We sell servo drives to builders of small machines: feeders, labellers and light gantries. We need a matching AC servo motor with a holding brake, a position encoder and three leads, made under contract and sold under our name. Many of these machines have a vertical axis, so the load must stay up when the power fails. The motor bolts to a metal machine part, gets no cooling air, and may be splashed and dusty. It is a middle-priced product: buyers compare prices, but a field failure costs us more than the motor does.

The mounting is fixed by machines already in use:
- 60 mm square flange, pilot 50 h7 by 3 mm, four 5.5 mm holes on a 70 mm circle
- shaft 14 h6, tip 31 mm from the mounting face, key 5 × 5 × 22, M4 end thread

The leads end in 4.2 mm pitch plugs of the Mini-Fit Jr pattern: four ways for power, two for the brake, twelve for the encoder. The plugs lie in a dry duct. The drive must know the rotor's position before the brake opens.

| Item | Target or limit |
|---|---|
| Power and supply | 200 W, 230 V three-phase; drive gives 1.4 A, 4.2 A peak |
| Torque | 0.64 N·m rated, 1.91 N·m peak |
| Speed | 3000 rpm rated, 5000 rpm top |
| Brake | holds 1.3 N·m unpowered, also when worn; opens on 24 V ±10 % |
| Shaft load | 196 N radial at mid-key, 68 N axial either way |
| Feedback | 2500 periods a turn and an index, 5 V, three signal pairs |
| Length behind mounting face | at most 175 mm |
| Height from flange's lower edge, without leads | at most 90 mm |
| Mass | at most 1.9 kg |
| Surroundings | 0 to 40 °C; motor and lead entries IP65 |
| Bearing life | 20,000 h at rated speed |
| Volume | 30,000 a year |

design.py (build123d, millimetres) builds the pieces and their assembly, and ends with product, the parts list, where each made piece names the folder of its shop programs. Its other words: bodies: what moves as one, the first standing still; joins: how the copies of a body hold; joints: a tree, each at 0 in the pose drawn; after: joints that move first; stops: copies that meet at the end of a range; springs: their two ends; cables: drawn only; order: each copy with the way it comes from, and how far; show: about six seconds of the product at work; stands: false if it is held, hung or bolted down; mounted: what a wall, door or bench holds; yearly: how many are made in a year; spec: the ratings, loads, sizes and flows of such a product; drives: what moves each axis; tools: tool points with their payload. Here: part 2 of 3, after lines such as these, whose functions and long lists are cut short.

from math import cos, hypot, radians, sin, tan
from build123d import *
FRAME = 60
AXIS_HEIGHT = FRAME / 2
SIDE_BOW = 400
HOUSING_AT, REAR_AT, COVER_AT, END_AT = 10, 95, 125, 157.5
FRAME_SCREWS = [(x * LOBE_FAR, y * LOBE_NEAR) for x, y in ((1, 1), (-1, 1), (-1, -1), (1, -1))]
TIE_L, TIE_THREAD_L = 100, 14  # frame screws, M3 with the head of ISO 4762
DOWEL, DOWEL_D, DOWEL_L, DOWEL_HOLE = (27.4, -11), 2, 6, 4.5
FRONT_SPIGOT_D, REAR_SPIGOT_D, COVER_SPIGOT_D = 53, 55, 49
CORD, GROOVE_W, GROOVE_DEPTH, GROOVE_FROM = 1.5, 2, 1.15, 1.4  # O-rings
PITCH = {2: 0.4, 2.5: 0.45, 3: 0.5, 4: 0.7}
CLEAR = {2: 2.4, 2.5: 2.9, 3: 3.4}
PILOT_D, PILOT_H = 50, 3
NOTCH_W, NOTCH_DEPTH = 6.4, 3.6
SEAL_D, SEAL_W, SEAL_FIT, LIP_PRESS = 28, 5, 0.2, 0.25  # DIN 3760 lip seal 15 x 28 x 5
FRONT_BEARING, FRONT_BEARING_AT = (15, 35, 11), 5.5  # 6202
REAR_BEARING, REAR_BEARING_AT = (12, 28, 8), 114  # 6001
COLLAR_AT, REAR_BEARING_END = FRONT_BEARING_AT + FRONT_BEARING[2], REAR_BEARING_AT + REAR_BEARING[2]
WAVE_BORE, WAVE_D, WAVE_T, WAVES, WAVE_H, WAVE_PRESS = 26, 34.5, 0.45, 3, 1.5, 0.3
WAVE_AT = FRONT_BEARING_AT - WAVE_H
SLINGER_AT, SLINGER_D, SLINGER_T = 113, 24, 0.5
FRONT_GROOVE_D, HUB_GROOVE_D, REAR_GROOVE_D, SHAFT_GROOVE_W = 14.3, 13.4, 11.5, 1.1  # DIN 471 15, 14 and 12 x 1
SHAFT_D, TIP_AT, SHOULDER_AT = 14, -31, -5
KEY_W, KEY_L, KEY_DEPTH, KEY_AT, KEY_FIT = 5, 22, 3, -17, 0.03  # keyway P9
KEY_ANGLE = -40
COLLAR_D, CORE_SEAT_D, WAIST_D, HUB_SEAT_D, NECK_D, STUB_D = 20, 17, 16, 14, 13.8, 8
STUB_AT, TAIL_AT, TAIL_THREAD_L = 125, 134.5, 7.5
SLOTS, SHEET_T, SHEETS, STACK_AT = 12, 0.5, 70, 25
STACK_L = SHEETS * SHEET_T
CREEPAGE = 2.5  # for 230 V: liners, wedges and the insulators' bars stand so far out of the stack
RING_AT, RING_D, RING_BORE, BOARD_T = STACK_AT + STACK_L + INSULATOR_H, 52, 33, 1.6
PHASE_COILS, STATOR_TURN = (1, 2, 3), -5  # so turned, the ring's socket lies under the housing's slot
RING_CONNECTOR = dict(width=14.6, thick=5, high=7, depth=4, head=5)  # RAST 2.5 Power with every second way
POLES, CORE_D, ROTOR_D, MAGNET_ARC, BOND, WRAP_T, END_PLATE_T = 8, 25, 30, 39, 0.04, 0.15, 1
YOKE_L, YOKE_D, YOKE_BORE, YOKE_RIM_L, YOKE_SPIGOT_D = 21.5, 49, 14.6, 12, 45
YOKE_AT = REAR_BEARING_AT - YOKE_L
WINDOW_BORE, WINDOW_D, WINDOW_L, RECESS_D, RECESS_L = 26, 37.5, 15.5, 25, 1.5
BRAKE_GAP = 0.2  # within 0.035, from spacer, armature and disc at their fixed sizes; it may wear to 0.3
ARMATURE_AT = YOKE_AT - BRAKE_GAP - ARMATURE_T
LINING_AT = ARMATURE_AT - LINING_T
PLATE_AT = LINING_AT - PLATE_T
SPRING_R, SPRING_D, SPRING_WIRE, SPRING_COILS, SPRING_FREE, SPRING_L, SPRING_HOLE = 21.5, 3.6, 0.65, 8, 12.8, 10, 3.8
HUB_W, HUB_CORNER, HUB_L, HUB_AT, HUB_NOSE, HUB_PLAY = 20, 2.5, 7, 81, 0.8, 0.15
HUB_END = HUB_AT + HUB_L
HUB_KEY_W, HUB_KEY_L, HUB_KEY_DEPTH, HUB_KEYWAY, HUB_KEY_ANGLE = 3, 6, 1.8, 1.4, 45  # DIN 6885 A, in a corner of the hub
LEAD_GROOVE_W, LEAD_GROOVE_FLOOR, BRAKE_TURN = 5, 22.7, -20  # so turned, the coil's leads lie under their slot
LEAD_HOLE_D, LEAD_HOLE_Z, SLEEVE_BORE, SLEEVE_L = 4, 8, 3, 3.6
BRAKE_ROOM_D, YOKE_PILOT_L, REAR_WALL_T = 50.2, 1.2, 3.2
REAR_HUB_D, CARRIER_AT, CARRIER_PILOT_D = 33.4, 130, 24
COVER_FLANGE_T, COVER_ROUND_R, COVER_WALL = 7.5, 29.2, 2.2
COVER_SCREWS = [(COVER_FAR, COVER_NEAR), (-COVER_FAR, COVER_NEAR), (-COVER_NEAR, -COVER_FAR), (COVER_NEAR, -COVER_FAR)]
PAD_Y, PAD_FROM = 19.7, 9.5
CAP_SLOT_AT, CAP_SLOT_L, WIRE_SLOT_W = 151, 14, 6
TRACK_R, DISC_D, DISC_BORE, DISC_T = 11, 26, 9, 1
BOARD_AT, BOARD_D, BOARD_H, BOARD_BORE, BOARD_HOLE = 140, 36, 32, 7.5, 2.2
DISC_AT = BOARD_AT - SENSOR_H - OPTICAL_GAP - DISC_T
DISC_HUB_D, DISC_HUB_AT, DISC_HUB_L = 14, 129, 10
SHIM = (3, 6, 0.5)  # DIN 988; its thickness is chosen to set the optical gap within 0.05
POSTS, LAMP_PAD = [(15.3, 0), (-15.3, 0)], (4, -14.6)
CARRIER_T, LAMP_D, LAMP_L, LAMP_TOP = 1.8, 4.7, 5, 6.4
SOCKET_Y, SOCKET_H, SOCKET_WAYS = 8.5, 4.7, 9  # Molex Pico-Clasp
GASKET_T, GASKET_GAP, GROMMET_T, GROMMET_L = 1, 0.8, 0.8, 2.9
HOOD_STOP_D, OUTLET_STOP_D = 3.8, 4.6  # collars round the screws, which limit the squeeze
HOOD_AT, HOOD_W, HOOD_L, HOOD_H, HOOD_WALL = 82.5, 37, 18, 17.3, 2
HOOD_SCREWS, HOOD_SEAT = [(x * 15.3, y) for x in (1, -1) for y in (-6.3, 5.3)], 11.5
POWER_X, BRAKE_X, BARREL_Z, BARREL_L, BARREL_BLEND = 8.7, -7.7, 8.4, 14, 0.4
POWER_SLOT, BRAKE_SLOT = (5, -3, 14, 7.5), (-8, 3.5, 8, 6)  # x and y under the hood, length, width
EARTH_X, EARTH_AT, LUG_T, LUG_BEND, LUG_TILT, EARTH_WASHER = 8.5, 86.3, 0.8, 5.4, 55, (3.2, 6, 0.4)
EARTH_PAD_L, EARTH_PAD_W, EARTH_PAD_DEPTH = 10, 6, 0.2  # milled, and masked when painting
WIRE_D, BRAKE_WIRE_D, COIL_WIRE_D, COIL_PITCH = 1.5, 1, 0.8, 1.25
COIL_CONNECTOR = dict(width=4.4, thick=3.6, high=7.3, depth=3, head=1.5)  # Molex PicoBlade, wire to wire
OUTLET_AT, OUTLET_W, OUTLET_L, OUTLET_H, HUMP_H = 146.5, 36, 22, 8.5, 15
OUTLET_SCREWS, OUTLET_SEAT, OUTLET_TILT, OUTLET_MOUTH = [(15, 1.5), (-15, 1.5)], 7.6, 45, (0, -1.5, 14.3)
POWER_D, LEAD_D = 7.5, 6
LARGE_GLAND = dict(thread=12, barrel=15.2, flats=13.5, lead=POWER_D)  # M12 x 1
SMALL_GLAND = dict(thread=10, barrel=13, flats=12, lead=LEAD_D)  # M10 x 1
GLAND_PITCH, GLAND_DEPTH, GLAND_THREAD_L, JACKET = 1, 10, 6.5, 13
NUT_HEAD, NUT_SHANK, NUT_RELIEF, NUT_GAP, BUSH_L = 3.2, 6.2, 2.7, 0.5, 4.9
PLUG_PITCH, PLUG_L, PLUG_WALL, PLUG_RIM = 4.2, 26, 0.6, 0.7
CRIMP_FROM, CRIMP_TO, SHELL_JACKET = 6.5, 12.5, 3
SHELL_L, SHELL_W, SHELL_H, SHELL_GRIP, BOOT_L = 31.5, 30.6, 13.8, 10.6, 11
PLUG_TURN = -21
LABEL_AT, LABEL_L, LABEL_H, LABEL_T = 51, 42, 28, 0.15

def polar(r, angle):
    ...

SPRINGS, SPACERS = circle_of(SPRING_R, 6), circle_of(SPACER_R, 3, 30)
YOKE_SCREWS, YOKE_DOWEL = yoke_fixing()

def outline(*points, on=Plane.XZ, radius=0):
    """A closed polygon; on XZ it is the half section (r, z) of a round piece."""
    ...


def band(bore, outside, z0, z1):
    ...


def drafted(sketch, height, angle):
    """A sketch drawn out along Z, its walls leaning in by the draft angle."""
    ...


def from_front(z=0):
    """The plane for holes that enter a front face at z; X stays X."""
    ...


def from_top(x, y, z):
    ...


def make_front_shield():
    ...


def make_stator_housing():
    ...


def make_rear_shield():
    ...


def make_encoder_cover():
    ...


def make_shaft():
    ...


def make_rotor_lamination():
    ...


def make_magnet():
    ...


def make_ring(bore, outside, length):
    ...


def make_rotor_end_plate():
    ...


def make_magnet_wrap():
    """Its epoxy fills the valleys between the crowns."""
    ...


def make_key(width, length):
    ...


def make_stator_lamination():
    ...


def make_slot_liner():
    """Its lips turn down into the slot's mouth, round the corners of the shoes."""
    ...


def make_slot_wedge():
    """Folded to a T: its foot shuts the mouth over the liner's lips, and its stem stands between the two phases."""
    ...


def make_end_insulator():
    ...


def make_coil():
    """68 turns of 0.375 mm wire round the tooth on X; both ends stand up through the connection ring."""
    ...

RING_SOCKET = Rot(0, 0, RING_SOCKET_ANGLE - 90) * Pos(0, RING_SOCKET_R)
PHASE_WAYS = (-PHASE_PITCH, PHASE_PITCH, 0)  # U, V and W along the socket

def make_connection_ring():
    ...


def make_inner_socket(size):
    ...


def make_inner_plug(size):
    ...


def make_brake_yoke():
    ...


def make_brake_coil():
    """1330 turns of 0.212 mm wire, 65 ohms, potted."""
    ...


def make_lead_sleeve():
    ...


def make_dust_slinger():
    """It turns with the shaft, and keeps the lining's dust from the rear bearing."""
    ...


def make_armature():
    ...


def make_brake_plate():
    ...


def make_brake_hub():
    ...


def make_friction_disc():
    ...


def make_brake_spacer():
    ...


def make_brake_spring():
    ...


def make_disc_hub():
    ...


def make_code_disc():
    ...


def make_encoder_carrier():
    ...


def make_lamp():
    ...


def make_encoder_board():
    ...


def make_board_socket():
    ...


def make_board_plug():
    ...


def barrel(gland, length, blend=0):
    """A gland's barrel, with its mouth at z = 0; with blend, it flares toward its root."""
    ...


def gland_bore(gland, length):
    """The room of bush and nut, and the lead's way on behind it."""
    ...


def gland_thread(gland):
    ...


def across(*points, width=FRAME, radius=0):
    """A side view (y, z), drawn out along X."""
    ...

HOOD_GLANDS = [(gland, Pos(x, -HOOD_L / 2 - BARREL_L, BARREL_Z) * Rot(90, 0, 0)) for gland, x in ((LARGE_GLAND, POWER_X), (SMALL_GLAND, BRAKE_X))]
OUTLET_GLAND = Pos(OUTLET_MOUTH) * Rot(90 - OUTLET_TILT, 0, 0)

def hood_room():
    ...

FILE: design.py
def hood_moulding():
    front, back = -HOOD_L / 2, HOOD_L / 2
    with BuildPart() as p:
        with BuildSketch():
            RectangleRounded(HOOD_W, HOOD_L, 0.8)
        extrude(amount=HOOD_H, taper=1)
        # the roof falls to the rear, and its middle is crowned
        add(across((front - 2, -2), (back + 1, -2), (back + 1, 11), (back - 2, 15.2), (0, HOOD_H + 0.2), (front + 1.4, HOOD_H + 0.2),
                   (front - 2, 14.5), radius=1), mode=Mode.INTERSECT)
        extrude(outline((-HOOD_W, -2), (HOOD_W, -2), (HOOD_W, 15), (13.5, 15.9), (10, HOOD_H + 0.3), (-10, HOOD_H + 0.3), (-13.5, 15.9),
                        (-HOOD_W, 15)), HOOD_L, both=True, mode=Mode.INTERSECT)
        add(hood_room(), mode=Mode.SUBTRACT)
        # the front screws lie in open corners, the rear ones in wells
        with BuildSketch(Plane.XY.offset(HOOD_SEAT)):
            with Locations([(x, y) for x, y in HOOD_SCREWS if y > 0]):
                Circle(2.05)
        extrude(amount=HOOD_H, taper=-1, mode=Mode.SUBTRACT)
        with BuildSketch(Plane.XY.offset(HOOD_SEAT)):
            with Locations([(x * 1.13, y - 2) for x, y in HOOD_SCREWS if y < 0]):
                RectangleRounded(8.1, 8.1, 2.05)
        extrude(amount=HOOD_H, taper=-1, mode=Mode.SUBTRACT)
        with BuildSketch():
            with Locations(HOOD_SCREWS):
                Circle(HOOD_STOP_D / 2)
        extrude(amount=-GASKET_GAP, taper=1)
        with BuildSketch(Plane.XY.offset(-GASKET_GAP)):
            with Locations(HOOD_SCREWS):
                Circle(CLEAR[2] / 2)
        extrude(amount=HOOD_SEAT + GASKET_GAP, taper=0.55, mode=Mode.SUBTRACT)
        for gland, mouth in HOOD_GLANDS:
            add(mouth * barrel(gland, BARREL_L + 0.6, BARREL_BLEND))
            add(mouth * gland_bore(gland, BARREL_L + HOOD_L / 2), mode=Mode.SUBTRACT)
    return p.part


def make_cable_hood():
    with BuildPart() as p:
        add(hood_moulding())
        for gland, mouth in HOOD_GLANDS:
            add(mouth * gland_thread(gland), mode=Mode.SUBTRACT)
    return p.part


def gasket(width, length, opening, screws, stop_d, *slots):
    """A flat seal that carries a grommet for each slot of the wires."""
    with BuildPart() as p:
        with BuildSketch():
            RectangleRounded(width, length, 0.8)
            add(opening, mode=Mode.SUBTRACT)
            with Locations(screws):
                Circle(stop_d / 2, mode=Mode.SUBTRACT)
        extrude(amount=GASKET_T)
        for x, y, slot_l, slot_w in slots:
            with BuildSketch(Plane.XY.shift_origin((x, y, 0)).offset(GASKET_T)):
                SlotOverall(slot_l, slot_w)
            extrude(amount=-GASKET_T - GROMMET_L)
            with BuildSketch(Plane.XY.shift_origin((x, y, 0))):
                SlotOverall(slot_l - 2 * GROMMET_T, slot_w - 2 * GROMMET_T)
            extrude(amount=GROMMET_L, both=True, mode=Mode.SUBTRACT)
    return p.part


def make_hood_gasket():
    """It covers the housing under the hood, but for the pad of the earth lug."""
    with BuildSketch() as pad:
        with Locations((EARTH_X - (EARTH_PAD_L - EARTH_PAD_W) / 2, EARTH_AT - HOOD_AT)):
            SlotOverall(EARTH_PAD_L + 0.1, EARTH_PAD_W + 0.1)
    return gasket(HOOD_W, HOOD_L, pad.sketch, HOOD_SCREWS, HOOD_STOP_D, POWER_SLOT, BRAKE_SLOT)


def outlet_room_outline():
    with BuildSketch() as s:
        Rectangle(OUTLET_W - 2 * HOOD_WALL, OUTLET_L - 2 * HOOD_WALL + 0.4)
        for x, y in OUTLET_SCREWS:
            SlotCenterPoint((1.2 * x, y), (x, y), OUTLET_STOP_D + 2.4, mode=Mode.SUBTRACT)
    return s.sketch


def outlet_room():
    front, back, ceiling = -OUTLET_L / 2, OUTLET_L / 2, OUTLET_H - HOOD_WALL
    with BuildPart() as p:
        add(drafted(outlet_room_outline(), ceiling, 3.7))
        with BuildSketch(Plane.XY.offset(ceiling)):  # cores in the hump's cheeks
            with GridLocations(15, 0, 2, 1):
                Rectangle(2.8, back - 2.4, align=(Align.CENTER, Align.MIN))
        extrude(amount=HUMP_H - OUTLET_H, taper=3.7)
        with BuildSketch(Plane.XY.offset(ceiling)):  # behind the gland's seat
            with Locations((0, back - 4.4)):
                Rectangle(8, 4.1)
        extrude(amount=4, taper=3.7)
        add(across((front, 0), (back, 0), (back, 14), (-3, ceiling), (front + ceiling, ceiling)), mode=Mode.INTERSECT)
        # the barrel's underside stays as a keel
        with BuildPart(mode=Mode.SUBTRACT):
            with BuildSketch(Plane.XY.offset(2.5)):
                Rectangle(11, OUTLET_L)
            extrude(amount=HUMP_H, taper=-3.7)
            add(across((-7.4, 11), (1.9, 1.7), (11.2, 11)), mode=Mode.INTERSECT)
    return p.part


def outlet_casting():
    front, back, (_, mouth_y, mouth_z), r = -OUTLET_L / 2, OUTLET_L / 2, OUTLET_MOUTH, SMALL_GLAND["barrel"] / 2
    with BuildPart() as p:
        with BuildSketch():
            RectangleRounded(OUTLET_W, OUTLET_L, 0.8)
        extrude(amount=OUTLET_H, taper=1.7)
        # the hump that carries the raised gland
        loft([outline((-10.3, -3.5), (10.3, -3.5), (13, back - 0.3), (-13, back - 0.3), on=Plane.XY.offset(OUTLET_H), radius=0.8),
              outline((-10, 7.5), (10, 7.5), (10.2, back - 0.55), (-10.2, back - 0.55), on=Plane.XY.offset(HUMP_H), radius=0.8)])
        add(across((front, 3), (front + 6, 9), (front, 9)), mode=Mode.SUBTRACT)
        add(OUTLET_GLAND * barrel(SMALL_GLAND, GLAND_DEPTH - 1))
        with BuildPart():  # a skirt under the barrel lets it leave the die
            with BuildSketch(Plane.XY.offset(OUTLET_H - 2)):
                with Locations((0, mouth_y)):
                    Ellipse(r + 0.35, (r + 0.45) * cos(radians(OUTLET_TILT)))
            with BuildSketch(Plane.XY.offset(mouth_z)):
                with Locations((0, mouth_y)):
                    Ellipse(r + 0.1, (r + 0.1) * cos(radians(OUTLET_TILT)))
            loft()
            split(bisect_by=Plane(OUTLET_GLAND).offset(-0.4), keep=Keep.BOTTOM)
        add(outlet_room(), mode=Mode.SUBTRACT)
        with BuildSketch():
            with Locations(OUTLET_SCREWS):
                Circle(OUTLET_STOP_D / 2)
        extrude(amount=-GASKET_GAP, taper=5)
        with Locations(OUTLET_GLAND):  # a cored dimple leads the drill
            Cone(0, 4.2, 3.6, align=(Align.CENTER, Align.CENTER, Align.MAX), mode=Mode.SUBTRACT)
        with BuildSketch(Plane.XY.offset(OUTLET_SEAT)):
            for x, y in OUTLET_SCREWS:
                SlotCenterPoint((1.2 * x, y), (x, y), 5.4)
        extrude(amount=2, taper=-3, mode=Mode.SUBTRACT)
    return p.part


OUTLET_BORES = [(SMALL_GLAND["thread"] - GLAND_PITCH, GLAND_DEPTH), (LEAD_D + 0.5, GLAND_DEPTH + 2)]


def make_encoder_outlet():
    with BuildPart() as p:
        add(outlet_casting())
        with Locations(OUTLET_GLAND):
            for d, depth in OUTLET_BORES:
                Hole(d / 2, depth)
        add(OUTLET_GLAND * gland_thread(SMALL_GLAND), mode=Mode.SUBTRACT)
        with Locations(OUTLET_SCREWS):
            Hole(CLEAR[2.5] / 2)
    return p.part


def make_outlet_gasket():
    slot_y = CAP_SLOT_AT - OUTLET_AT
    with BuildSketch() as opening:
        add(outlet_room_outline())
        with Locations((0, slot_y)):  # a tongue carries the grommet
            Rectangle(CAP_SLOT_L - WIRE_SLOT_W - 1, OUTLET_L, align=(Align.CENTER, Align.MIN), mode=Mode.SUBTRACT)
    return gasket(OUTLET_W, OUTLET_L, opening.sketch, OUTLET_SCREWS, OUTLET_STOP_D, (0, slot_y, CAP_SLOT_L, WIRE_SLOT_W))


def nut_moulding(gland):
    """Eight flats, with a cored hole in each corner; the head stands on z = 0."""
    with BuildPart() as p:
        with BuildSketch():
            RegularPolygon(gland["flats"] / 2, 8, major_radius=False)
        extrude(amount=NUT_HEAD, taper=1)
        chamfer(p.edges().group_by(Axis.Z)[-1], 0.25)
        with BuildSketch():
            Circle(gland["thread"] / 2 + 0.25)
        extrude(amount=-NUT_SHANK, taper=1)
        with BuildSketch(Plane.XY.offset(NUT_HEAD)):
            Circle(gland["lead"] / 2 + 0.1)
        extrude(amount=-NUT_HEAD - NUT_SHANK, taper=-0.6, mode=Mode.SUBTRACT)
        with BuildSketch(Plane.XY.offset(NUT_HEAD)):
            with PolarLocations(gland["flats"] / 2 - 1.3, 8):
                Circle(0.6)
        extrude(amount=-2, taper=1, mode=Mode.SUBTRACT)
    return p.part


def gland_nut(gland):
    r, root = gland["thread"] / 2, gland["thread"] / 2 - 0.7
    with BuildPart() as p:
        add(nut_moulding(gland))
        revolve(outline((root, 0), (root, -NUT_RELIEF), (r, -NUT_RELIEF), (r, 0.6 - NUT_SHANK), (r - 0.6, -NUT_SHANK),
                        (r + 1, -NUT_SHANK), (r + 1, 0)), Axis.Z, mode=Mode.SUBTRACT)
    return p.part


def make_large_gland_nut():
    return gland_nut(LARGE_GLAND)


def make_small_gland_nut():
    return gland_nut(SMALL_GLAND)


def make_large_bush():
    return make_ring(POWER_D, LARGE_GLAND["thread"] - GLAND_PITCH - 0.1, BUSH_L)


def make_small_bush():
    return make_ring(LEAD_D, SMALL_GLAND["thread"] - GLAND_PITCH - 0.1, BUSH_L)


# ---------------------------------------------------------------- plugs; the lead enters at x = 0

def ways(columns):
    return [((k - (columns - 1) / 2) * PLUG_PITCH, row * PLUG_PITCH / 2) for row in (1, -1) for k in range(columns)]


def plug_size(columns):
    return columns * PLUG_PITCH + 2 * PLUG_WALL, 2 * PLUG_PITCH + 2 * PLUG_WALL


def make_plug(columns, rim_x=0):
    w, h = plug_size(columns)
    with BuildPart() as p:
        Box(PLUG_L, w, h, align=(Align.MIN, Align.CENTER, Align.CENTER))
        with Locations([(rim_x, side * (w - 1.2) / 2) for side in (1, -1)]):  # lugs at the corners
            Box(2.5, 1.2, h + 2 * PLUG_RIM, align=(Align.MIN, Align.CENTER, Align.CENTER))
        if columns == 2:  # a polarising rib underneath
            with Locations((0, 0.6 - w / 2, -h / 2)):
                Box(PLUG_L / 2, 1.2, PLUG_RIM, align=(Align.MIN, Align.CENTER, Align.MAX))
        # catch for the socket's latch
        extrude(outline((PLUG_L - 4, h / 2), (PLUG_L - 1, h / 2), (PLUG_L - 3.2, h / 2 + 1.4), (PLUG_L - 4, h / 2 + 1.4)), 1.7, both=True)
        for start, depth, side in ((PLUG_L, -10, 3.8), (0, CRIMP_TO, 3.4), (0, PLUG_L, 1.1)):
            with BuildSketch(Plane.YZ.offset(start)):
                with Locations(ways(columns)):
                    Rectangle(side, side)
            extrude(amount=depth, mode=Mode.SUBTRACT)
    return p.part


def make_contact():
    with BuildPart() as p:
        for start, length, side in ((CRIMP_FROM, CRIMP_TO - CRIMP_FROM, 2.4), (CRIMP_TO, PLUG_L - CRIMP_TO - 2.5, 1.1)):
            with Locations((start, 0, 0)):
                Box(length, side, side, align=(Align.MIN, Align.CENTER, Align.CENTER))
    return p.part


def make_backshell():
    w, h = plug_size(6)
    with BuildPart() as p:
        with BuildSketch() as plan:
            Rectangle(SHELL_L, SHELL_W, align=(Align.MIN, Align.CENTER))
            fillet(plan.vertices().group_by(Axis.X)[0], 2)
        extrude(amount=SHELL_H / 2, taper=1, both=True)
        fillet([e for k in (0, -1) for e in p.edges().group_by(Axis.Z)[k] if e.center().X < SHELL_L - 1], 0.8)
        # ribbed strain relief
        ribs = [(-x - dx, r - x / 8 - cut) for r in [5.6] for x in (2.5, 5.3, 8.1) for dx, cut in ((0, 0), (0.1, 0.6), (1.1, 0.7), (1.2, 0.15))]
        revolve(outline((1, 0), (1, 5.7), *ribs, (0.05 - BOOT_L, 4.2), (-BOOT_L, LEAD_D / 2 + 0.4), (-BOOT_L, 0), on=Plane.XY), Axis.X)
        # four finger grooves, a panel and two pin marks on each face
        for side in (Plane.XY, Plane.XY.rotated((180, 0, 0))):
            with BuildSketch(side.offset(SHELL_H / 2)):
                with Locations([(3.6 + 3.7 * k, 0) for k in range(4)]):
                    SlotOverall(SHELL_W - 6, 1.7, rotation=90)
            extrude(amount=-0.7, taper=3, mode=Mode.SUBTRACT)
            with BuildSketch(side.offset(SHELL_H / 2)):
                with Locations((23.5, 0)):
                    RectangleRounded(8, SHELL_W - 6, 1.5)
            extrude(amount=-0.35, taper=3, mode=Mode.SUBTRACT)
            with BuildSketch(side.offset(SHELL_H / 2)):
                with Locations([(8.6, y) for y in (8.3, -8.3)]):
                    Circle(0.8)
            extrude(amount=-1, taper=3, mode=Mode.SUBTRACT)
        # the plug's seat, the room for the cores, and the lead's way
        with BuildSketch(Plane.YZ.offset(SHELL_L - SHELL_GRIP)):
            Rectangle(w + BOND, h + BOND)
        extrude(amount=SHELL_GRIP, taper=-0.6, mode=Mode.SUBTRACT)
        with BuildSketch(Plane.YZ.offset(SHELL_L - SHELL_GRIP)):
            RectangleRounded(w - 0.8, h - 0.6, 1)
        extrude(amount=SHELL_GRIP + 2.2 - SHELL_L, taper=0.6, mode=Mode.SUBTRACT)
        with BuildSketch(Plane.YZ.offset(-BOOT_L)):
            Circle(LEAD_D / 2)
        extrude(amount=BOOT_L + 3, taper=-0.6, mode=Mode.SUBTRACT)
    return p.part


# ---------------------------------------------------------------- standard parts

CAP_HEADS = {2: (3.8, 1.5), 2.5: (4.5, 2), 3: (5.5, 2.5)}  # ISO 4762: head, key
PAN_HEADS = {2.5: (5, 2.1), 3: (5.6, 2.4)}  # ISO 7045: head, height


def shank(d, length):
    return [(d / 2, 0), (d / 2, 0.12 * d - length), (0.38 * d, -length), (0, -length)]


def make_cap_screw(d, length):
    head, key = CAP_HEADS[d]
    with BuildPart() as p:
        revolve(outline((0, d), (head / 2 - 0.1 * d, d), (head / 2, 0.9 * d), (head / 2, 0), *shank(d, length)), Axis.Z)
        with BuildSketch(Plane.XY.offset(d)):
            RegularPolygon(key / 2, 6, major_radius=False)
        extrude(amount=-0.55 * d, mode=Mode.SUBTRACT)
    return p.part


def make_frame_screw():
    """Its thread is rolled up from the shank, which has the pitch diameter."""
    with BuildPart() as p:
        add(make_cap_screw(3, TIE_L))
        revolve(band(3 - 0.65 * PITCH[3], 4, TIE_THREAD_L - TIE_L, 0), Axis.Z, mode=Mode.SUBTRACT)
    return p.part


def make_pan_screw(d, length):
    head, high = PAN_HEADS[d]
    with BuildPart() as p:
        revolve(outline((0, high), (0.29 * head, high), (0.44 * head, 0.75 * high), (head / 2, 0.45 * high), (head / 2, 0), *shank(d, length)), Axis.Z)
        with BuildSketch(Plane.XY.offset(high)):
            Rectangle(head / 2, d / 5)
            Rectangle(d / 5, head / 2)
        extrude(amount=-0.6 * high, mode=Mode.SUBTRACT)
    return p.part


def make_bearing_ring(bearing, inner):
    """The balls' path stands out of the outer ring, and runs in the inner ring's groove."""
    bore, outside, width = bearing
    shoulder, ball = bore + 0.32 * (outside - bore), 0.3 * (outside - bore)
    with BuildPart() as p:
        revolve(band(bore, shoulder, 0, width) if inner else band(shoulder + 0.5, outside, 0, width), Axis.Z)
        chamfer(p.edges().filter_by(GeomType.CIRCLE).group_by(SortBy.RADIUS)[0 if inner else -1], 0.3)
        with Locations((0, 0, width / 2)):
            Torus((bore + outside) / 4, ball / 2 + (0.02 if inner else 0), mode=Mode.SUBTRACT if inner else Mode.ADD)
    return p.part


def make_circlip(groove_d, width, thick):
    eyes = [polar(groove_d / 2 + 0.75 * width, 90 + side * 290 / groove_d) for side in (1, -1)]
    with BuildPart() as p:
        with BuildSketch():
            Circle(groove_d / 2 + width)
            Circle(groove_d / 2, mode=Mode.SUBTRACT)
            Rectangle(4, groove_d, align=(Align.CENTER, Align.MIN), mode=Mode.SUBTRACT)
            with Locations(eyes):
                Circle(0.6 * width)
                Circle(0.3 * width, mode=Mode.SUBTRACT)
        extrude(amount=thick)
    return p.part


def make_wave_washer():
    rise, steps = WAVE_H + WAVE_PRESS - WAVE_T, 12
    with BuildPart() as p:
        for wave in range(WAVES):
            for k in range(steps + 1):
                lift = rise * sin(radians(180 * k / steps)) ** 2
                with BuildSketch(Plane.XZ.rotated((0, 0, 360 * (wave + k / steps) / WAVES))):
                    with Locations((WAVE_BORE / 2, lift)):
                        Rectangle((WAVE_D - WAVE_BORE) / 2, WAVE_T, align=Align.MIN)
            loft()
    return p.part


def make_oil_seal():
    r, lip = (SEAL_D + SEAL_FIT) / 2, FRONT_BEARING[0] / 2
    with BuildPart() as p:
        revolve(outline((r, 0.3), (r - 0.3, 0), (r - 1.4, 0), (r - 1.7, 0.7), (lip + 2.8, 0.7), (lip + 2.5, 0), (lip + 1.6, 0),
                        (lip - LIP_PRESS, 1.2), (lip + 0.9, 2.2), (lip - LIP_PRESS, 3.6), (lip + 0.8, 4.6), (lip + 2.4, 4.6), (lip + 2.4, 2.2),
                        (r - 1.5, 2.2), (r - 1.5, SEAL_W), (r - 0.4, SEAL_W), (r, SEAL_W - 0.6)), Axis.Z)
        with BuildSketch(Plane.XY.offset(0.2)):
            with PolarLocations(r - 2.7, 3, 95):
                Rectangle(3, 0.5)
        extrude(amount=1)
    return p.part


def make_o_ring(spigot_d):
    with BuildPart() as p:
        Torus((spigot_d - GROOVE_DEPTH) / 2, CORD / 2)
    return p.part


def make_dowel():
    with BuildPart() as p:
        Cylinder(DOWEL_D / 2, DOWEL_L, align=(Align.CENTER, Align.CENTER, Align.MIN))
        chamfer(p.edges().filter_by(GeomType.CIRCLE), 0.2)
    return p.part


LUG_BARREL = Pos(-LUG_BEND, 0, 0) * Rot(0, LUG_TILT - 90, 0) * Pos(1.4, 0, 0)


def make_earth_lug():
    """Its barrel is bent up."""
    with BuildPart() as p:
        with BuildSketch():
            Circle(2.75)
            Rectangle(LUG_BEND + 0.2, 2.4, align=(Align.MAX, Align.CENTER))
            Circle(1.6, mode=Mode.SUBTRACT)
        extrude(amount=LUG_T)
        add(LUG_BARREL * make_ring(WIRE_D, 2.8, 4))
    return p.part


def make_label():
    with BuildPart() as p:
        with BuildSketch():
            with Locations((SIDE_BOW, 0)):
                Circle(SIDE_BOW + LABEL_T)
                Circle(SIDE_BOW + 0.02, mode=Mode.SUBTRACT)
        extrude(amount=LABEL_L, both=True)
        with BuildSketch(Plane.YZ):
            RectangleRounded(LABEL_H, LABEL_L, 1)
        extrude(amount=2, both=True, mode=Mode.INTERSECT)
    return p.part


# ---------------------------------------------------------------- places

MOTOR = Plane(origin=(0, 0, AXIS_HEIGHT), x_dir=(-1, 0, 0), z_dir=(0, 1, 0)).location
ROTOR, STATOR, BRAKE = (MOTOR * Rot(0, 0, turn) for turn in (KEY_ANGLE, STATOR_TURN, BRAKE_TURN))
HOOD = Pos(0, HOOD_AT, FRAME + GASKET_GAP)
OUTLET = Pos(0, OUTLET_AT, AXIS_HEIGHT + PAD_Y + GASKET_GAP)
SQUEEZED = Pos(0, 0, -(GASKET_T + GASKET_GAP) / 2)
POWER_MOUTH, BRAKE_MOUTH = (HOOD * mouth for _, mouth in HOOD_GLANDS)
ENCODER_MOUTH = OUTLET * OUTLET_GLAND
EARTH = Pos(EARTH_X, EARTH_AT, FRAME - EARTH_PAD_DEPTH)
RING_JOINT = STATOR * Pos(0, 0, RING_AT + BOARD_T) * RING_SOCKET
COIL_JOINT = BRAKE_MOUTH * Pos(0, 0, -BARREL_L - HOOD_WALL - COIL_CONNECTOR["high"] - COIL_CONNECTOR["head"])
POWER_PLUG = Pos(-43, -36.8, plug_size(2)[1] / 2 + PLUG_RIM) * Rot(0, 0, PLUG_TURN)
BRAKE_PLUG = Pos(-67.3, -48.3, plug_size(1)[1] / 2 + PLUG_RIM) * Rot(0, 0, PLUG_TURN)
BACKSHELL = Pos(-101.6, -73.2, SHELL_H / 2) * Rot(0, 0, PLUG_TURN)
ENCODER_PLUG = BACKSHELL * Pos(SHELL_L - SHELL_GRIP, 0, 0)
PLUGS = [("Power plug-1", POWER_PLUG, 2), ("Brake plug-1", BRAKE_PLUG, 1), ("Encoder plug-1", ENCODER_PLUG, 6)]
DOWELS = [(HOUSING_AT, DOWEL), (REAR_AT, DOWEL), (REAR_BEARING_AT, YOKE_DOWEL)]
GROOVE_MID = GROOVE_FROM + GROOVE_W / 2


def on_axis(z, spot=(0, 0), turn=0, frame=MOTOR):
    return frame * Pos(*spot, z) * Rot(0, 0, turn)


def copies(piece, places):
    return [place * piece for place in places]


if __name__ == "__main__":
    teeth = [360 * k / SLOTS for k in range(SLOTS)]
    slots = [on_axis(STACK_AT - CREEPAGE, turn=a + 180 / SLOTS, frame=STATOR) for a in teeth]
    sheets = [STACK_AT + k * SHEET_T for k in range(SHEETS)]
    assembly = Compound(children=[
        MOTOR * make_front_shield(),  # Front shield-1
        on_axis(HOUSING_AT) * make_stator_housing(),  # Stator housing-1
        on_axis(REAR_AT) * make_rear_shield(),  # Rear shield-1
        on_axis(COVER_AT) * make_encoder_cover(),  # Encoder cover-1
        *copies(make_frame_screw(), [on_axis(NOTCH_DEPTH, s) * from_front() for s in FRAME_SCREWS]),  # Frame screw
        *copies(make_cap_screw(3, 12), [on_axis(COVER_AT + COVER_FLANGE_T, s) for s in COVER_SCREWS]),  # Cover screw
        *copies(make_dowel(), [on_axis(z - DOWEL_L / 2, s) for z, s in DOWELS]),  # Dowel
        on_axis(HOUSING_AT + GROOVE_MID) * make_o_ring(FRONT_SPIGOT_D),  # Front O-ring-1
        on_axis(REAR_AT - GROOVE_MID) * make_o_ring(REAR_SPIGOT_D),  # Rear O-ring-1
        on_axis(COVER_AT - GROOVE_MID) * make_o_ring(COVER_SPIGOT_D),  # Cover O-ring-1
        on_axis(-PILOT_H) * make_oil_seal(),  # Oil seal-1
        on_axis(LABEL_AT, (-FRAME / 2, 0)) * make_label(),  # Label-1

        ROTOR * make_shaft(),  # Shaft-1
        on_axis(KEY_AT, (SHAFT_D / 2 - KEY_DEPTH, 0), frame=ROTOR) * make_key(KEY_W, KEY_L),  # Key-1
        on_axis(HUB_AT + HUB_L / 2, (HUB_SEAT_D / 2 - HUB_KEY_DEPTH, 0), frame=ROTOR) * make_key(HUB_KEY_W, HUB_KEY_L),  # Hub key-1
        *copies(make_rotor_lamination(), [on_axis(z, frame=ROTOR) for z in sheets]),  # Rotor lamination
        *copies(make_magnet(), [on_axis(STACK_AT, turn=360 * (k + 0.5) / POLES, frame=ROTOR) for k in range(POLES)]),  # Magnet
        *copies(make_rotor_end_plate(), [on_axis(STACK_AT - END_PLATE_T), on_axis(STACK_AT + STACK_L)]),  # Rotor end plate
        on_axis(STACK_AT, frame=ROTOR) * make_magnet_wrap(),  # Magnet wrap-1
        on_axis(FRONT_BEARING_AT) * make_bearing_ring(FRONT_BEARING, True),  # Front bearing inner-1
        on_axis(FRONT_BEARING_AT) * make_bearing_ring(FRONT_BEARING, False),  # Front bearing outer-1
        on_axis(REAR_BEARING_AT) * make_bearing_ring(REAR_BEARING, True),  # Rear bearing inner-1
        on_axis(REAR_BEARING_AT) * make_bearing_ring(REAR_BEARING, False),  # Rear bearing outer-1
        on_axis(FRONT_BEARING_AT - 1) * make_circlip(FRONT_GROOVE_D, 2.2, 1),  # Front circlip-1
        on_axis(REAR_BEARING_END) * make_circlip(REAR_GROOVE_D, 1.8, 1),  # Rear circlip-1
        on_axis(WAVE_AT) * make_wave_washer(),  # Wave washer-1
        on_axis(SLINGER_AT) * make_dust_slinger(),  # Dust slinger-1

        *copies(make_stator_lamination(), [on_axis(z, frame=STATOR) for z in sheets]),  # Stator lamination
        *copies(make_slot_liner(), slots),  # Slot liner
        *copies(make_slot_wedge(), slots),  # Slot wedge
        *copies(make_end_insulator(), [STATOR * from_front(STACK_AT), on_axis(STACK_AT + STACK_L, frame=STATOR)]),  # End insulator
        *copies(make_coil(), [on_axis(STACK_AT + STACK_L / 2, turn=a, frame=STATOR) for a in teeth]),  # Stator coil
        on_axis(RING_AT, frame=STATOR) * make_connection_ring(),  # Connection ring-1
        RING_JOINT * make_inner_socket(RING_CONNECTOR),  # Ring socket-1
        RING_JOINT * make_inner_plug(RING_CONNECTOR),  # Ring plug-1

        on_axis(YOKE_AT, frame=BRAKE) * make_brake_yoke(),  # Brake yoke-1
        on_axis(YOKE_AT + 0.5) * make_brake_coil(),  # Brake coil-1
        BRAKE * from_top(0, WINDOW_D / 2, YOKE_AT + LEAD_HOLE_Z) * make_lead_sleeve(),  # Lead sleeve-1
        *copies(make_brake_spring(), [on_axis(YOKE_AT - BRAKE_GAP, s, frame=BRAKE) for s in SPRINGS]),  # Brake spring
        on_axis(ARMATURE_AT, frame=BRAKE) * make_armature(),  # Armature-1
        on_axis(LINING_AT, turn=-HUB_KEY_ANGLE, frame=ROTOR) * make_friction_disc(),  # Friction disc-1
        on_axis(HUB_AT, turn=-HUB_KEY_ANGLE, frame=ROTOR) * make_brake_hub(),  # Brake hub-1
        on_axis(HUB_END, frame=ROTOR) * make_circlip(HUB_GROOVE_D, 2.1, 1),  # Hub circlip-1
        on_axis(PLATE_AT, frame=BRAKE) * make_brake_plate(),  # Brake plate-1
        *copies(make_brake_spacer(), [on_axis(LINING_AT, s, frame=BRAKE) for s in SPACERS]),  # Brake spacer
        *copies(make_cap_screw(2.5, 16), [on_axis(PLATE_AT, s, frame=BRAKE) * from_front() for s in SPACERS]),  # Brake screw
        *copies(make_cap_screw(2.5, 8), [on_axis(YOKE_AT + YOKE_L + REAR_WALL_T, s) for s in YOKE_SCREWS]),  # Yoke screw
        COIL_JOINT * make_inner_socket(COIL_CONNECTOR),  # Coil socket-1
        COIL_JOINT * make_inner_plug(COIL_CONNECTOR),  # Coil plug-1

        on_axis(CARRIER_AT) * make_encoder_carrier(),  # Encoder carrier-1
        on_axis(CARRIER_AT + CARRIER_T + 0.5, (0, -TRACK_R)) * make_lamp(),  # Encoder LED-1
        on_axis(TAIL_AT) * make_ring(*SHIM),  # Hub shim-1
        on_axis(DISC_HUB_AT) * make_disc_hub(),  # Disc hub-1
        on_axis(DISC_AT) * make_code_disc(),  # Code disc-1
        on_axis(DISC_HUB_AT + DISC_HUB_L) * make_cap_screw(3, 10),  # Disc screw-1
        on_axis(BOARD_AT) * make_encoder_board(),  # Encoder board-1
        *copies(make_cap_screw(2, 16), [on_axis(BOARD_AT + BOARD_T, s) for s in POSTS]),  # Board screw
        on_axis(BOARD_AT + BOARD_T, (0, SOCKET_Y)) * make_board_socket(),  # Board socket-1
        on_axis(BOARD_AT + BOARD_T, (0, SOCKET_Y)) * make_board_plug(),  # Board plug-1

        HOOD * make_cable_hood(),  # Cable hood-1
        HOOD * SQUEEZED * make_hood_gasket(),  # Hood gasket-1
        *copies(make_cap_screw(2, 16), [HOOD * Pos(*s, HOOD_SEAT) for s in HOOD_SCREWS]),  # Hood screw
        OUTLET * make_encoder_outlet(),  # Encoder outlet-1
        OUTLET * SQUEEZED * make_outlet_gasket(),  # Outlet gasket-1
        *copies(make_pan_screw(2.5, 12), [OUTLET * Pos(*s, OUTLET_SEAT) for s in OUTLET_SCREWS]),  # Outlet screw
        POWER_MOUTH * Pos(0, 0, NUT_GAP) * make_large_gland_nut(),  # Large gland nut-1

        *copies(make_small_gland_nut(), [m * Pos(0, 0, NUT_GAP) * Rot(0, 0, 22.5) for m in (BRAKE_MOUTH, ENCODER_MOUTH)]),  # Small gland nut
        POWER_MOUTH * Pos(0, 0, -GLAND_DEPTH) * make_large_bush(),  # Large bush-1
        *copies(make_small_bush(), [m * Pos(0, 0, -GLAND_DEPTH) for m in (BRAKE_MOUTH, ENCODER_MOUTH)]),  # Small bush
        EARTH * make_earth_lug(),  # Earth lug-1
        EARTH * Pos(0, 0, LUG_T) * make_ring(*EARTH_WASHER),  # Earth washer-1
        EARTH * Pos(0, 0, LUG_T + EARTH_WASHER[2]) * make_pan_screw(3, 5),  # Earth screw-1

        POWER_PLUG * make_plug(2),  # Power plug-1
        BRAKE_PLUG * make_plug(1),  # Brake plug-1
        ENCODER_PLUG * make_plug(6, SHELL_GRIP),  # Encoder plug-1
        BACKSHELL * make_backshell(),  # Backshell-1
        *copies(make_contact(), [place * Pos(0, *way) for _, place, columns in PLUGS for way in ways(columns)]),  # Plug contact
    ])


# ---------------------------------------------------------------- product

FORWARD, REARWARD, UP, DOWN = [0, -1, 0], [0, 1, 0], [0, 0, 1], [0, 0, -1]
POWER_COLOURS, BRAKE_COLOURS = ("brown", "black", "grey", "#9acd32"), ("blue", "red")
ENCODER_COLOURS = ("red", "black", "blue", "white", "green", "grey", "yellow", "brown", "#b0b0b0")
PAINT, HOOD_GREY = "#58585a paint", "#505052 plastic"


def spot(place, x=0, y=0, z=0):
    return [round(v, 3) for v in (place * Pos(x, y, z)).position]


def way_of(place, x=0, y=0, z=0):
    return [round(b - a, 5) for a, b in zip(place.position, (place * Pos(x, y, z)).position)]


def named(piece, count):
    return [f"{piece}-{k + 1}" for k in range(count)]


def made(name, material, finish, **more):
    return {name: {"folder": name.lower().replace(" ", "_"), "material": material, "finish": finish, **more}}


def bought(name, what, finish=None, material=None, grams=None, **more):
    given = {"finish": finish, "material": material, "grams": grams}
    return {name: {"bought": what, **{k: v for k, v in given.items() if v}, **more}}


def gland_threads(male, *glands):
    start, end = (-NUT_RELIEF, -NUT_SHANK) if male else (0, -GLAND_THREAD_L)
    return [{"male": male, "d": gland["thread"], "pitch": GLAND_PITCH, "from": spot(place, z=start), "to": spot(place, z=end)} for gland, place in glands]


def put(names, way=None, travel=20, **more):
    return {"put": [names] if isinstance(names, str) else names, **({"from": way, "travel": travel} if way else {}), **more}


def cable(d, colour, *route):
    """route: points, or (point, direction); a plain point takes its direction from its neighbours."""
    points = [Vector(*(r[0] if len(r) == 2 else r)) for r in route]
    heads = [Vector(*r[1]) if len(r) == 2 else (points[k + 1] - points[k]).normalized() + (points[k] - points[k - 1]).normalized()
             for k, r in enumerate(route)]
    return {"d": d, "finish": f"{colour} plastic", "through": [["frame", list(q), list(h.normalized())] for q, h in zip(points, heads)]}


def lead(d, colour, mouth, jacket, plug, *route):
    """A lead from its jacket's end behind the gland to its plug."""
    out, into = way_of(mouth, z=1), way_of(plug, x=1)
    return cable(d, colour, (spot(mouth, z=-jacket), out), (spot(mouth, z=NUT_GAP + NUT_HEAD), out), *route, (spot(plug), into))


def plug_cores(d, colours, plug, columns, jacket, lay):
    """From the jacket's end, where they lie closer by the factor lay, out to the plug's contacts."""
    into = way_of(plug, x=1)
    stations = (0, CRIMP_FROM) if jacket else (CRIMP_FROM,)
    return [cable(d, colour, (spot(plug, jacket, lay * y, lay * z), into), *[(spot(plug, x, y, z), into) for x in stations])
            for colour, (y, z) in zip(colours, ways(columns))]


def phase_core(colour, lay, x):
    """From the jacket's end, unbroken through the housing's slot, into the side of the ring's plug."""
    y = HOOD_AT + POWER_SLOT[1]
    end = spot(RING_JOINT, x, RING_CONNECTOR["thick"] / 2, y - RING_AT - BOARD_T)
    return cable(WIRE_D, colour, (spot(POWER_MOUTH, *lay, -JACKET), REARWARD), ((end[0] + 0.8, y, FRAME + GASKET_T), DOWN),
                 (end, way_of(RING_JOINT, y=-1)))


def brake_core(colour, side):
    """From the jacket's end to the coil's plug under the hood."""
    return cable(BRAKE_WIRE_D, colour, (spot(BRAKE_MOUTH, side * 0.7, 0, -JACKET), REARWARD),
                 (spot(COIL_JOINT, side * COIL_PITCH / 2, 0, COIL_CONNECTOR["high"] + COIL_CONNECTOR["head"]), REARWARD))


def coil_lead(colour, side):
    """From its socket through a loop of 30 mm, which lets it be plugged in the hand, down its slot and along the yoke's groove."""
    (x, y, *_), bend, apart = BRAKE_SLOT, 2.7, side * (COIL_WIRE_D + 0.1) / 2
    y, low, r, drop = HOOD_AT + y, FRAME + 3.5 + apart, LEAD_GROOVE_FLOOR + 0.8, YOKE_AT + LEAD_HOLE_Z + 0.7
    return cable(COIL_WIRE_D, colour, (spot(COIL_JOINT, side * COIL_PITCH / 2), REARWARD), ((x + bend, y - 2, low), FORWARD),
                 ((x + bend, y - 6, low), FORWARD), ((x, y - 6 - bend, low), (-1, 0, 0)), ((x - bend, y - 6, low), REARWARD),
                 ((x - 1.5, y + apart, FRAME), DOWN), ((x - 0.8 + apart, y + 0.5, FRAME - 4), DOWN),
                 (spot(BRAKE, -apart, r, y + 4), REARWARD), (spot(BRAKE, -apart, r, drop - bend), REARWARD),
                 (spot(BRAKE, -apart, r - bend, drop), way_of(BRAKE, y=-1)), (spot(BRAKE, -apart, WINDOW_D / 2, drop), way_of(BRAKE, y=-1)))


def encoder_core(k, colour):
    """From the encoder lead through the cover's slot to way k of the board's plug; its loop lets the cover come off."""
    x, plug, high, bend = (SOCKET_WAYS - 1) / 2 - k, BOARD_AT + BOARD_T + SOCKET_H + 2, AXIS_HEIGHT + SOCKET_Y, 3
    back, low = END_AT - COVER_WALL - 1, AXIS_HEIGHT - 9
    return cable(0.8, colour, (spot(ENCODER_MOUTH, x / 2, 0.8 * (k % 2) - 1, -GLAND_DEPTH), way_of(ENCODER_MOUTH, z=-1)),
                 ((0.9 * x, CAP_SLOT_AT + 1.3, AXIS_HEIGHT + PAD_Y), DOWN), ((x, back, low), DOWN), ((x, back - bend, low - bend), FORWARD),
                 ((x, back - 2 * bend, low), UP), ((x, plug + bend, high - bend), UP), ((x, plug, high), FORWARD))


def lamp_wire(colour, side):
    """From the lamp round the disc's rim to its pad on the board."""
    start, rim = CARRIER_AT + CARRIER_T + 1, AXIS_HEIGHT + LAMP_PAD[1]
    return cable(0.5, colour, ((0.4 * side, start, AXIS_HEIGHT - TRACK_R - LAMP_D / 2), DOWN), ((0.4 * side, start + 2, rim), REARWARD),
                 ((LAMP_PAD[0] * side, BOARD_AT, rim), REARWARD))


STATOR_SHEETS, ROTOR_SHEETS = named("Stator lamination", SHEETS), named("Rotor lamination", SHEETS)
COILS, LINERS, WEDGES = named("Stator coil", SLOTS), named("Slot liner", SLOTS), named("Slot wedge", SLOTS)
MAGNETS, END_PLATES = named("Magnet", POLES), named("Rotor end plate", 2)
CONTACTS = list(zip(named("Plug contact", 18), [plug for plug, _, columns in PLUGS for _ in ways(columns)]))
PLUG_WAY, PLUG_BACK = way_of(POWER_PLUG, x=1), way_of(POWER_PLUG, x=-1)

product = {
    "name": "AC servo motor, 60 mm frame, 200 W, with brake, encoder and three leads",
    "yearly": 30000,
    "pieces": {
        **made("Front shield", "aluminium A380", "aluminium"),
        **made("Stator housing", "aluminium 6063-T6", PAINT),
        **made("Rear shield", "aluminium A380", PAINT),
        **made("Encoder cover", "aluminium A380", PAINT),
        **made("Shaft", "steel C45", "steel"),
        **made("Rotor lamination", "electrical steel M400-50A", "steel"),  # in insulating bonding varnish
        **made("Rotor end plate", "aluminium 5052-H32", "aluminium"),
        **made("Stator lamination", "electrical steel M400-50A", "steel"),  # in insulating bonding varnish
        **made("End insulator", "PBT-GF30 V0", "white plastic"),
        **made("Connection ring", "FR4", "green plastic"),
        **made("Brake yoke", "sintered steel", "blackened steel"),  # soft magnetic iron FF-0000, without carbon
        **made("Armature", "steel DC01", "blackened steel"),
        **made("Brake plate", "steel DC01", "blackened steel"),
        **made("Friction disc", "bakelite", "#5a4030 plastic"),  # aramid and brass filled brake lining, friction 0.3 to 0.45
        **made("Dust slinger", "steel DC01", "zinc steel"),
        **made("Brake hub", "sintered steel", "steel"),
        **made("Brake spacer", "stainless steel 304", "stainless steel"),
        **made("Brake spring", "spring steel", "steel"),
        **made("Encoder carrier", "PBT-GF30", "black plastic"),
        **made("Disc hub", "aluminium 6061-T6", "aluminium"),
        **made("Encoder board", "FR4", "green plastic"),
        **made("Cable hood", "PA6-GF30 V0", HOOD_GREY, threads=gland_threads(False, *HOOD_GLANDS)),
        **made("Encoder outlet", "aluminium A380", PAINT, threads=gland_threads(False, (SMALL_GLAND, OUTLET_GLAND))),
        **made("Large gland nut", "PA6-GF30", "#28282a plastic", threads=gland_threads(True, (LARGE_GLAND, Pos()))),
        **made("Small gland nut", "PA6-GF30", "#28282a plastic", threads=gland_threads(True, (SMALL_GLAND, Pos()))),
        **made("Large bush", "rubber NBR", "black rubber"),
        **made("Small bush", "rubber NBR", "black rubber"),
        **made("Hood gasket", "rubber NBR", "black rubber"),
        **made("Outlet gasket", "rubber NBR", "black rubber"),
        **made("Backshell", "PVC", "#303032 plastic"),
        **made("Frame screw", "bolt steel 23MnB4", "blackened steel",
               threads=[{"male": True, "d": 3, "pitch": PITCH[3], "from": [0, 0, -TIE_L], "to": [0, 0, TIE_THREAD_L - TIE_L]}]),
        # every screw but the earth screw is set with thread locker
        **bought("Cover screw", "ISO4762 M3x12", "blackened steel"),
        **bought("Brake screw", "ISO4762 M2.5x16"),
        **bought("Yoke screw", "ISO4762 M2.5x8"),
        **bought("Disc screw", "ISO4762 M3x10"),
        **bought("Board screw", "ISO4762 M2x16"),  # tightened to 0.12 N m, which the carrier's posts bear
        **bought("Hood screw", "ISO4762 M2x16", "blackened steel"),
        **bought("Outlet screw", "ISO7045 M2.5x12", "blackened steel"),
        **bought("Earth screw", "ISO7045 M3x5"),
        **bought("Dowel", "ISO2338 2x6"),
        **bought("Front O-ring", "ORING 50x1.5"),
        **bought("Rear O-ring", "ORING 52x1.5"),
        **bought("Cover O-ring", "ORING 46x1.5"),
        **bought("Front bearing inner", "BEARING 6202"),
        **bought("Front bearing outer", "BEARING 6202"),
        **bought("Rear bearing inner", "BEARING 6001"),
        **bought("Rear bearing outer", "BEARING 6001"),
        **bought("Front circlip", "circlip DIN 471 15 x 1", "blackened steel", "spring steel", 0.8, flexible=True),
        **bought("Hub circlip", "circlip DIN 471 14 x 1", "blackened steel", "spring steel", 0.6, flexible=True),  # eyes in a corner of the disc's hole
        **bought("Rear circlip", "circlip DIN 471 12 x 1", "blackened steel", "spring steel", 0.5, flexible=True),
        **bought("Wave washer", "wave spring washer 26 x 34.5 x 0.45, free height 2.9, 125 N", "blackened steel", "spring steel", 1.4, flexible=True),
        **bought("Oil seal", "radial shaft seal DIN 3760 AS 15 x 28 x 5", "black rubber", "rubber NBR", 4),
        **bought("Key", "parallel key DIN 6885 A 5 x 5 x 22", "steel", "steel C45", 4),
        **bought("Hub key", "parallel key DIN 6885 A 3 x 3 x 6", "steel", "steel C45", 0.4),
        **bought("Magnet", "NdFeB arc magnet N42SH, 35 x 2.5, 39 degrees, crowned R6.5, nickel plated", "nickel", "NdFeB", 5.1),
        **bought("Magnet wrap", "glass-fibre banding tape 0.13, with epoxy", "#cfc8a8 plastic", "glass fibre", 2.5),
        **bought("Stator coil", "enamelled copper winding wire 0.375, 68 turns, 230 V 1.4 A", "copper", "copper", 6.8),
        **bought("Slot liner", "aramid slot insulation paper 0.25, creased", "#e8dcb8 plastic", "aramid paper", 0.25),
        **bought("Slot wedge", "aramid slot insulation paper 0.25, folded to a T", "#e8dcb8 plastic", "aramid paper", 0.15),
        **bought("Brake coil", "potted magnet coil 24 V 9 W", "copper", "copper", 45),
        **bought("Lead sleeve", "silicone grommet sleeve 3 x 4.2 x 3.6", "white rubber", "silicone", 0.03),
        **bought("Code disc", "chrome-on-glass code disc 26 x 9 x 1, 2500 lines, index, and U V W tracks for 8 poles", "clear", "glass", 1.2),
        **bought("Encoder LED", "infrared point emitter 850 nm 50 mA with collimating lens, TO-46, 4.7 x 5", "clear", "PC", 0.3),
        **bought("Board socket", "socket Molex Pico-Clasp 501331-0907, 9 ways, 50 V 1 A, for 105 C", "white plastic", "PA6", 0.3),
        **bought("Board plug", "plug Molex Pico-Clasp 501330-0900, 9 ways, 50 V 1 A, for 105 C", "white plastic", "PA6", 0.2),
        **bought("Earth lug", "ring terminal DIN 46234 3-1, tinned", "tin", "copper", 0.3),
        **bought("Earth washer", "serrated lock washer DIN 6798 A 3.2", "zinc steel", "spring steel", 0.05),
        **bought("Hub shim", "shim ring DIN 988 3 x 6 x 0.5", "steel", "spring steel", 0.08),
        **bought("Ring socket", "keyed socket RAST 2.5 Power, 3 ways at 5 mm, 250 V 6 A", "white plastic", "PA6 V0", 0.7),
        **bought("Ring plug", "keyed plug RAST 2.5 Power, 3 ways at 5 mm, side entry, 250 V 6 A", "white plastic", "PA6 V0", 0.9),
        **bought("Coil socket", "keyed socket Molex PicoBlade 51047, 2 ways, 125 V 1 A", "white plastic", "PA6 V0", 0.15),
        **bought("Coil plug", "keyed plug Molex PicoBlade 51021, 2 ways, 125 V 1 A", "white plastic", "PA6 V0", 0.08),
        **bought("Power plug", "Mini-Fit Jr plug housing, 4 ways, 600 V 9 A", "#e4e6ea plastic", "PA6 V0", 1.6),
        **bought("Brake plug", "Mini-Fit Jr plug housing, 2 ways, 600 V 9 A", "#e4e6ea plastic", "PA6 V0", 0.9),
        **bought("Encoder plug", "Mini-Fit Jr plug housing, 12 ways, 600 V 9 A", "#eeeef0 plastic", "PA6 V0", 3.8),
        **bought("Plug contact", "Mini-Fit Jr male crimp terminal, tinned, 9 A", "tin", "brass C260", 0.15),
        **bought("Label", "self-adhesive polyester label 42 x 28", "white plastic", "PET", 0.2),
    },
    "bodies": {
        "frame": ["Front shield-1"],
        "rotor": ["Shaft-1", "Key-1", "Hub key-1", *ROTOR_SHEETS, *MAGNETS, *END_PLATES, "Magnet wrap-1", "Front bearing inner-1", "Rear bearing inner-1",
                  "Front circlip-1", "Rear circlip-1", "Brake hub-1", "Hub circlip-1", "Friction disc-1", "Dust slinger-1", "Disc hub-1",
                  "Code disc-1", "Disc screw-1", "Hub shim-1"],  # the friction disc also floats along its square hub
        "armature": ["Armature-1"],
    },
    "joins": [
        *[[sheet, "Stator housing-1", "press"] for sheet in STATOR_SHEETS],
        *[[sheet, "Shaft-1", "press"] for sheet in ROTOR_SHEETS],
        *[[a, b, "glue"] for stack in (STATOR_SHEETS, ROTOR_SHEETS) for a, b in zip(stack, stack[1:])],  # bonding varnish
        [END_PLATES[0], ROTOR_SHEETS[0], "glue"], [END_PLATES[1], ROTOR_SHEETS[-1], "glue"],
        *[[magnet, other, "glue"] for magnet in MAGNETS for other in (*END_PLATES, "Magnet wrap-1")],  # and to every sheet under it
        ["End insulator-1", STATOR_SHEETS[0], "glue"], ["End insulator-2", STATOR_SHEETS[-1], "glue"],  # impregnating varnish
        *[[coil, liner, "glue"] for coil, liner in zip(COILS, LINERS)],  # the varnish also bonds both to the stack
        *[[wedge, liner, "glue"] for wedge, liner in zip(WEDGES, LINERS)],
        *[[piece, "Connection ring-1", "solder"] for piece in (*COILS, "Ring socket-1")],
        ["Connection ring-1", "End insulator-2", "glue"],
        ["Front bearing inner-1", "Shaft-1", "press"], ["Rear bearing inner-1", "Shaft-1", "press"],
        ["Brake hub-1", "Shaft-1", "press"], ["Dust slinger-1", "Shaft-1", "press"], ["Key-1", "Shaft-1", "press"], ["Hub key-1", "Shaft-1", "press"],
        ["Oil seal-1", "Front shield-1", "press"],
        # m6 in H7, a tap fit
        ["Dowel-1", "Front shield-1", "press"], ["Dowel-2", "Rear shield-1", "press"], ["Dowel-3", "Brake yoke-1", "press"],
        ["Brake coil-1", "Brake yoke-1", "glue"], ["Lead sleeve-1", "Brake yoke-1", "press"], ["Code disc-1", "Disc hub-1", "glue"],
        ["Encoder LED-1", "Encoder carrier-1", "glue"],
        ["Board socket-1", "Encoder board-1", "solder"],
        *[[f"{at} plug-1", f"{at} socket-1", "press"] for at in ("Board", "Ring", "Coil")],  # friction locks that the fingers part
        ["Label-1", "Stator housing-1", "glue"],
        ["Encoder plug-1", "Backshell-1", "glue"],  # the lead's jacket is bonded into the boot too, as its strain relief
        *[[contact, plug, "press"] for contact, plug in CONTACTS],  # they latch by two lances each
    ],
    "joints": [
        {"name": "shaft", "type": "hinge", "on": "frame", "moves": "rotor", "at": spot(MOTOR, z=COLLAR_AT - FRONT_BEARING[2] / 2),
         "axis": REARWARD, "after": {"brake": BRAKE_GAP}},
        # The brake coil works this slide: at 21.6 V and 100 C its 338 ampere-turns pull 246 N over the new gap of 0.2
        # against the springs' 149 N, and 157 N over a gap worn to 0.3 against their 143 N.
        {"name": "brake", "type": "slide", "on": "frame", "moves": "armature", "at": spot(MOTOR, z=ARMATURE_AT), "axis": REARWARD,
         "range": [0, BRAKE_GAP]},
    ],
    "stops": [{"joint": "brake", "at": 0, "between": ["Armature-1", "Friction disc-1"]},
              {"joint": "brake", "at": BRAKE_GAP, "between": ["Armature-1", "Brake yoke-1"]}],
    "springs": [{"copy": spring, "from": ["armature", spot(MOTOR, *s, YOKE_AT - BRAKE_GAP)], "to": ["frame", spot(MOTOR, *s, YOKE_AT - BRAKE_GAP + SPRING_L)]}
                for spring, s in zip(named("Brake spring", len(SPRINGS)), SPRINGS)],
    "drives": [
        # 0.46 N m an ampere with hot magnets, at 1.4 A rated and 4.2 A peak; 3000 rpm rated, 5000 at most.
        # All twelve coils act on all eight magnets
        {"joint": "shaft", "by": ["Stator coil-1", "Magnet-1"], "rated": 0.64, "peak": 1.91, "speed": 30000, "brake": True},
    ],
    "tools": [{"on": "Shaft-1", "at": spot(MOTOR, z=KEY_AT), "payload_kg": 20}],
    # Rails, all from the servo drive in its cabinet, which also holds the fuses, the overload trip, the stop inputs and the brake relay:
    #   U, V, W  230 V three-phase, 1.4 A rated, 4.2 A peak: power plug, orange lead (4 x 0.5 mm2), ring plug and socket, connection ring, 4 coils a phase, star
    #   earth    power plug, orange lead, lug under its own screw on the bare housing
    #   24 V DC  0.37 A: brake plug, black lead, coil plug and socket in their own room of the hood, brake coil; without it the springs close the brake
    #   5 V DC   0.1 A: encoder plug, green lead, board plug, sensor, lamp, selector and line driver. Three RS-422 pairs go back:
    #            for 0.12 s after power-up they carry U, V and W, which give the drive the poles with the brake shut, then A, B and index
    "cables": [
        lead(POWER_D, "#f57f45", POWER_MOUTH, JACKET, POWER_PLUG,
             (2.5, 37, 70), (-21.5, 18.5, 65.5), (-74, 29, 44.5), (-97.5, 18, 31.5), (-103, -6, 20.5), (-87, -26, 10.5)),
        lead(LEAD_D, "#3c3c3c", BRAKE_MOUTH, JACKET, BRAKE_PLUG,
             (-18.5, 33, 71), (-48.5, 23.5, 63), (-90, 20, 46.5), (-121, 0, 26), (-119, -22, 12), (-96, -39, 6)),
        lead(LEAD_D, "#6cc57c", ENCODER_MOUTH, GLAND_DEPTH, BACKSHELL * Pos(SHELL_JACKET, 0, 0), (-4, 115, 78.5), (-11, 88.5, 84.5),
             (-63.5, 44, 67), (-119.5, 9.5, 47), (-159, -18, 27.5), (-159, -40, 17), (-125, -61.5, 6.5), (spot(BACKSHELL, -BOOT_L), PLUG_WAY)),
        *plug_cores(WIRE_D, POWER_COLOURS, POWER_PLUG, 2, 0, 0.6),
        *plug_cores(BRAKE_WIRE_D, BRAKE_COLOURS, BRAKE_PLUG, 1, 0, 0.6),
        *plug_cores(0.8, ENCODER_COLOURS, ENCODER_PLUG, 6, SHELL_JACKET + SHELL_GRIP - SHELL_L, 0.2),
        *[phase_core(*each) for each in zip(POWER_COLOURS, ((1.2, -1.2), (-1.2, 1.2), (-1.2, -1.2)), PHASE_WAYS)],
        cable(WIRE_D, POWER_COLOURS[3], (spot(POWER_MOUTH, 1.2, 1.2, -JACKET), REARWARD), ((5, HOOD_AT - 1.5, FRAME + 12.5), (-1, 0.8, 0)),
              ((0.7, EARTH_AT - 0.8, FRAME + 8), (0, 0.35, -1)), (spot(EARTH * LUG_BARREL, z=4), way_of(EARTH * LUG_BARREL, z=-1))),
        *[wire(colour, side) for wire in (brake_core, coil_lead) for colour, side in zip(BRAKE_COLOURS, (-1, 1))],
        *[encoder_core(k, colour) for k, colour in enumerate(ENCODER_COLOURS)],
        lamp_wire("red", -1), lamp_wire("black", 1),
    ],
    "order": [
        {"group": "stator", "steps": [
            put(STATOR_SHEETS[0]), *[put(sheet, REARWARD, 5) for sheet in STATOR_SHEETS[1:]],
            put(LINERS, REARWARD, 45), put("End insulator-1", FORWARD), put("End insulator-2", REARWARD),
            put(COILS, in_place="wound"), put(WEDGES, FORWARD, 50), put("Connection ring-1", REARWARD), put("Ring socket-1", REARWARD)]},
        put("Stator housing-1"), put("@stator", REARWARD, 85),
        # The orange lead's plug is passed in through its slot, and pressed home from the open rear of the housing.
        put("Ring plug-1", REARWARD, 30),
        {"group": "rotor stack", "steps": [put(END_PLATES[0]), *[put(sheet, REARWARD, 5) for sheet in ROTOR_SHEETS]]},
        # The brake is screwed shut over a square mandrel, which centres the friction disc.
        {"group": "brake", "steps": [
            put("Brake yoke-1"), put("Dowel-3", REARWARD), put("Brake coil-1", FORWARD), put("Lead sleeve-1", way_of(BRAKE, y=1)),
            put(named("Brake spring", len(SPRINGS)), FORWARD), put(named("Brake spacer", 3), FORWARD), put("Armature-1", FORWARD),
            put("Friction disc-1", FORWARD), put("Brake plate-1", FORWARD), put(named("Brake screw", 3), FORWARD)]},
        {"group": "rear shield", "steps": [put("Rear shield-1"), put("Dowel-2", FORWARD), put("Rear O-ring-1", FORWARD)]},
        # The stack swells as it is pressed on, so the magnets are bonded after it; then the rotor is magnetised and balanced.
        # The brake goes over its hub in the open, with its coil powered, and is held by its plate while its dowel finds the rear shield.
        {"group": "rotor", "steps": [
            put("Shaft-1"), put("@rotor stack", REARWARD, 115), put(MAGNETS, REARWARD, 115), put(END_PLATES[1], REARWARD, 80),
            put("Magnet wrap-1", in_place="wound"), put("Hub key-1", way_of(ROTOR, x=1), 10), put("Brake hub-1", REARWARD, 60),
            put("Hub circlip-1", REARWARD, 50), put("@brake", REARWARD, 60), put("Dust slinger-1", REARWARD, 25),
            put(["Rear bearing inner-1", "Rear bearing outer-1"], REARWARD, 25), put("Rear circlip-1", REARWARD),
            put("@rear shield", REARWARD, 50), put(named("Yoke screw", 3), REARWARD, 30)]},
        # The rotor enters between centres; 25 mm short of home the coil's socket is drawn up through its slot.
        put("@rotor", REARWARD, 130),
        put(["Front bearing inner-1", "Front bearing outer-1"], FORWARD, 50), put("Front circlip-1", FORWARD, 40),  # pressed against the tail
        {"group": "front shield", "steps": [
            put("Front shield-1"), put("Dowel-1", REARWARD), put("Front O-ring-1", REARWARD), put("Wave washer-1", REARWARD)]},
        put("@front shield", FORWARD, 50), put(named("Frame screw", 4), FORWARD, 110),
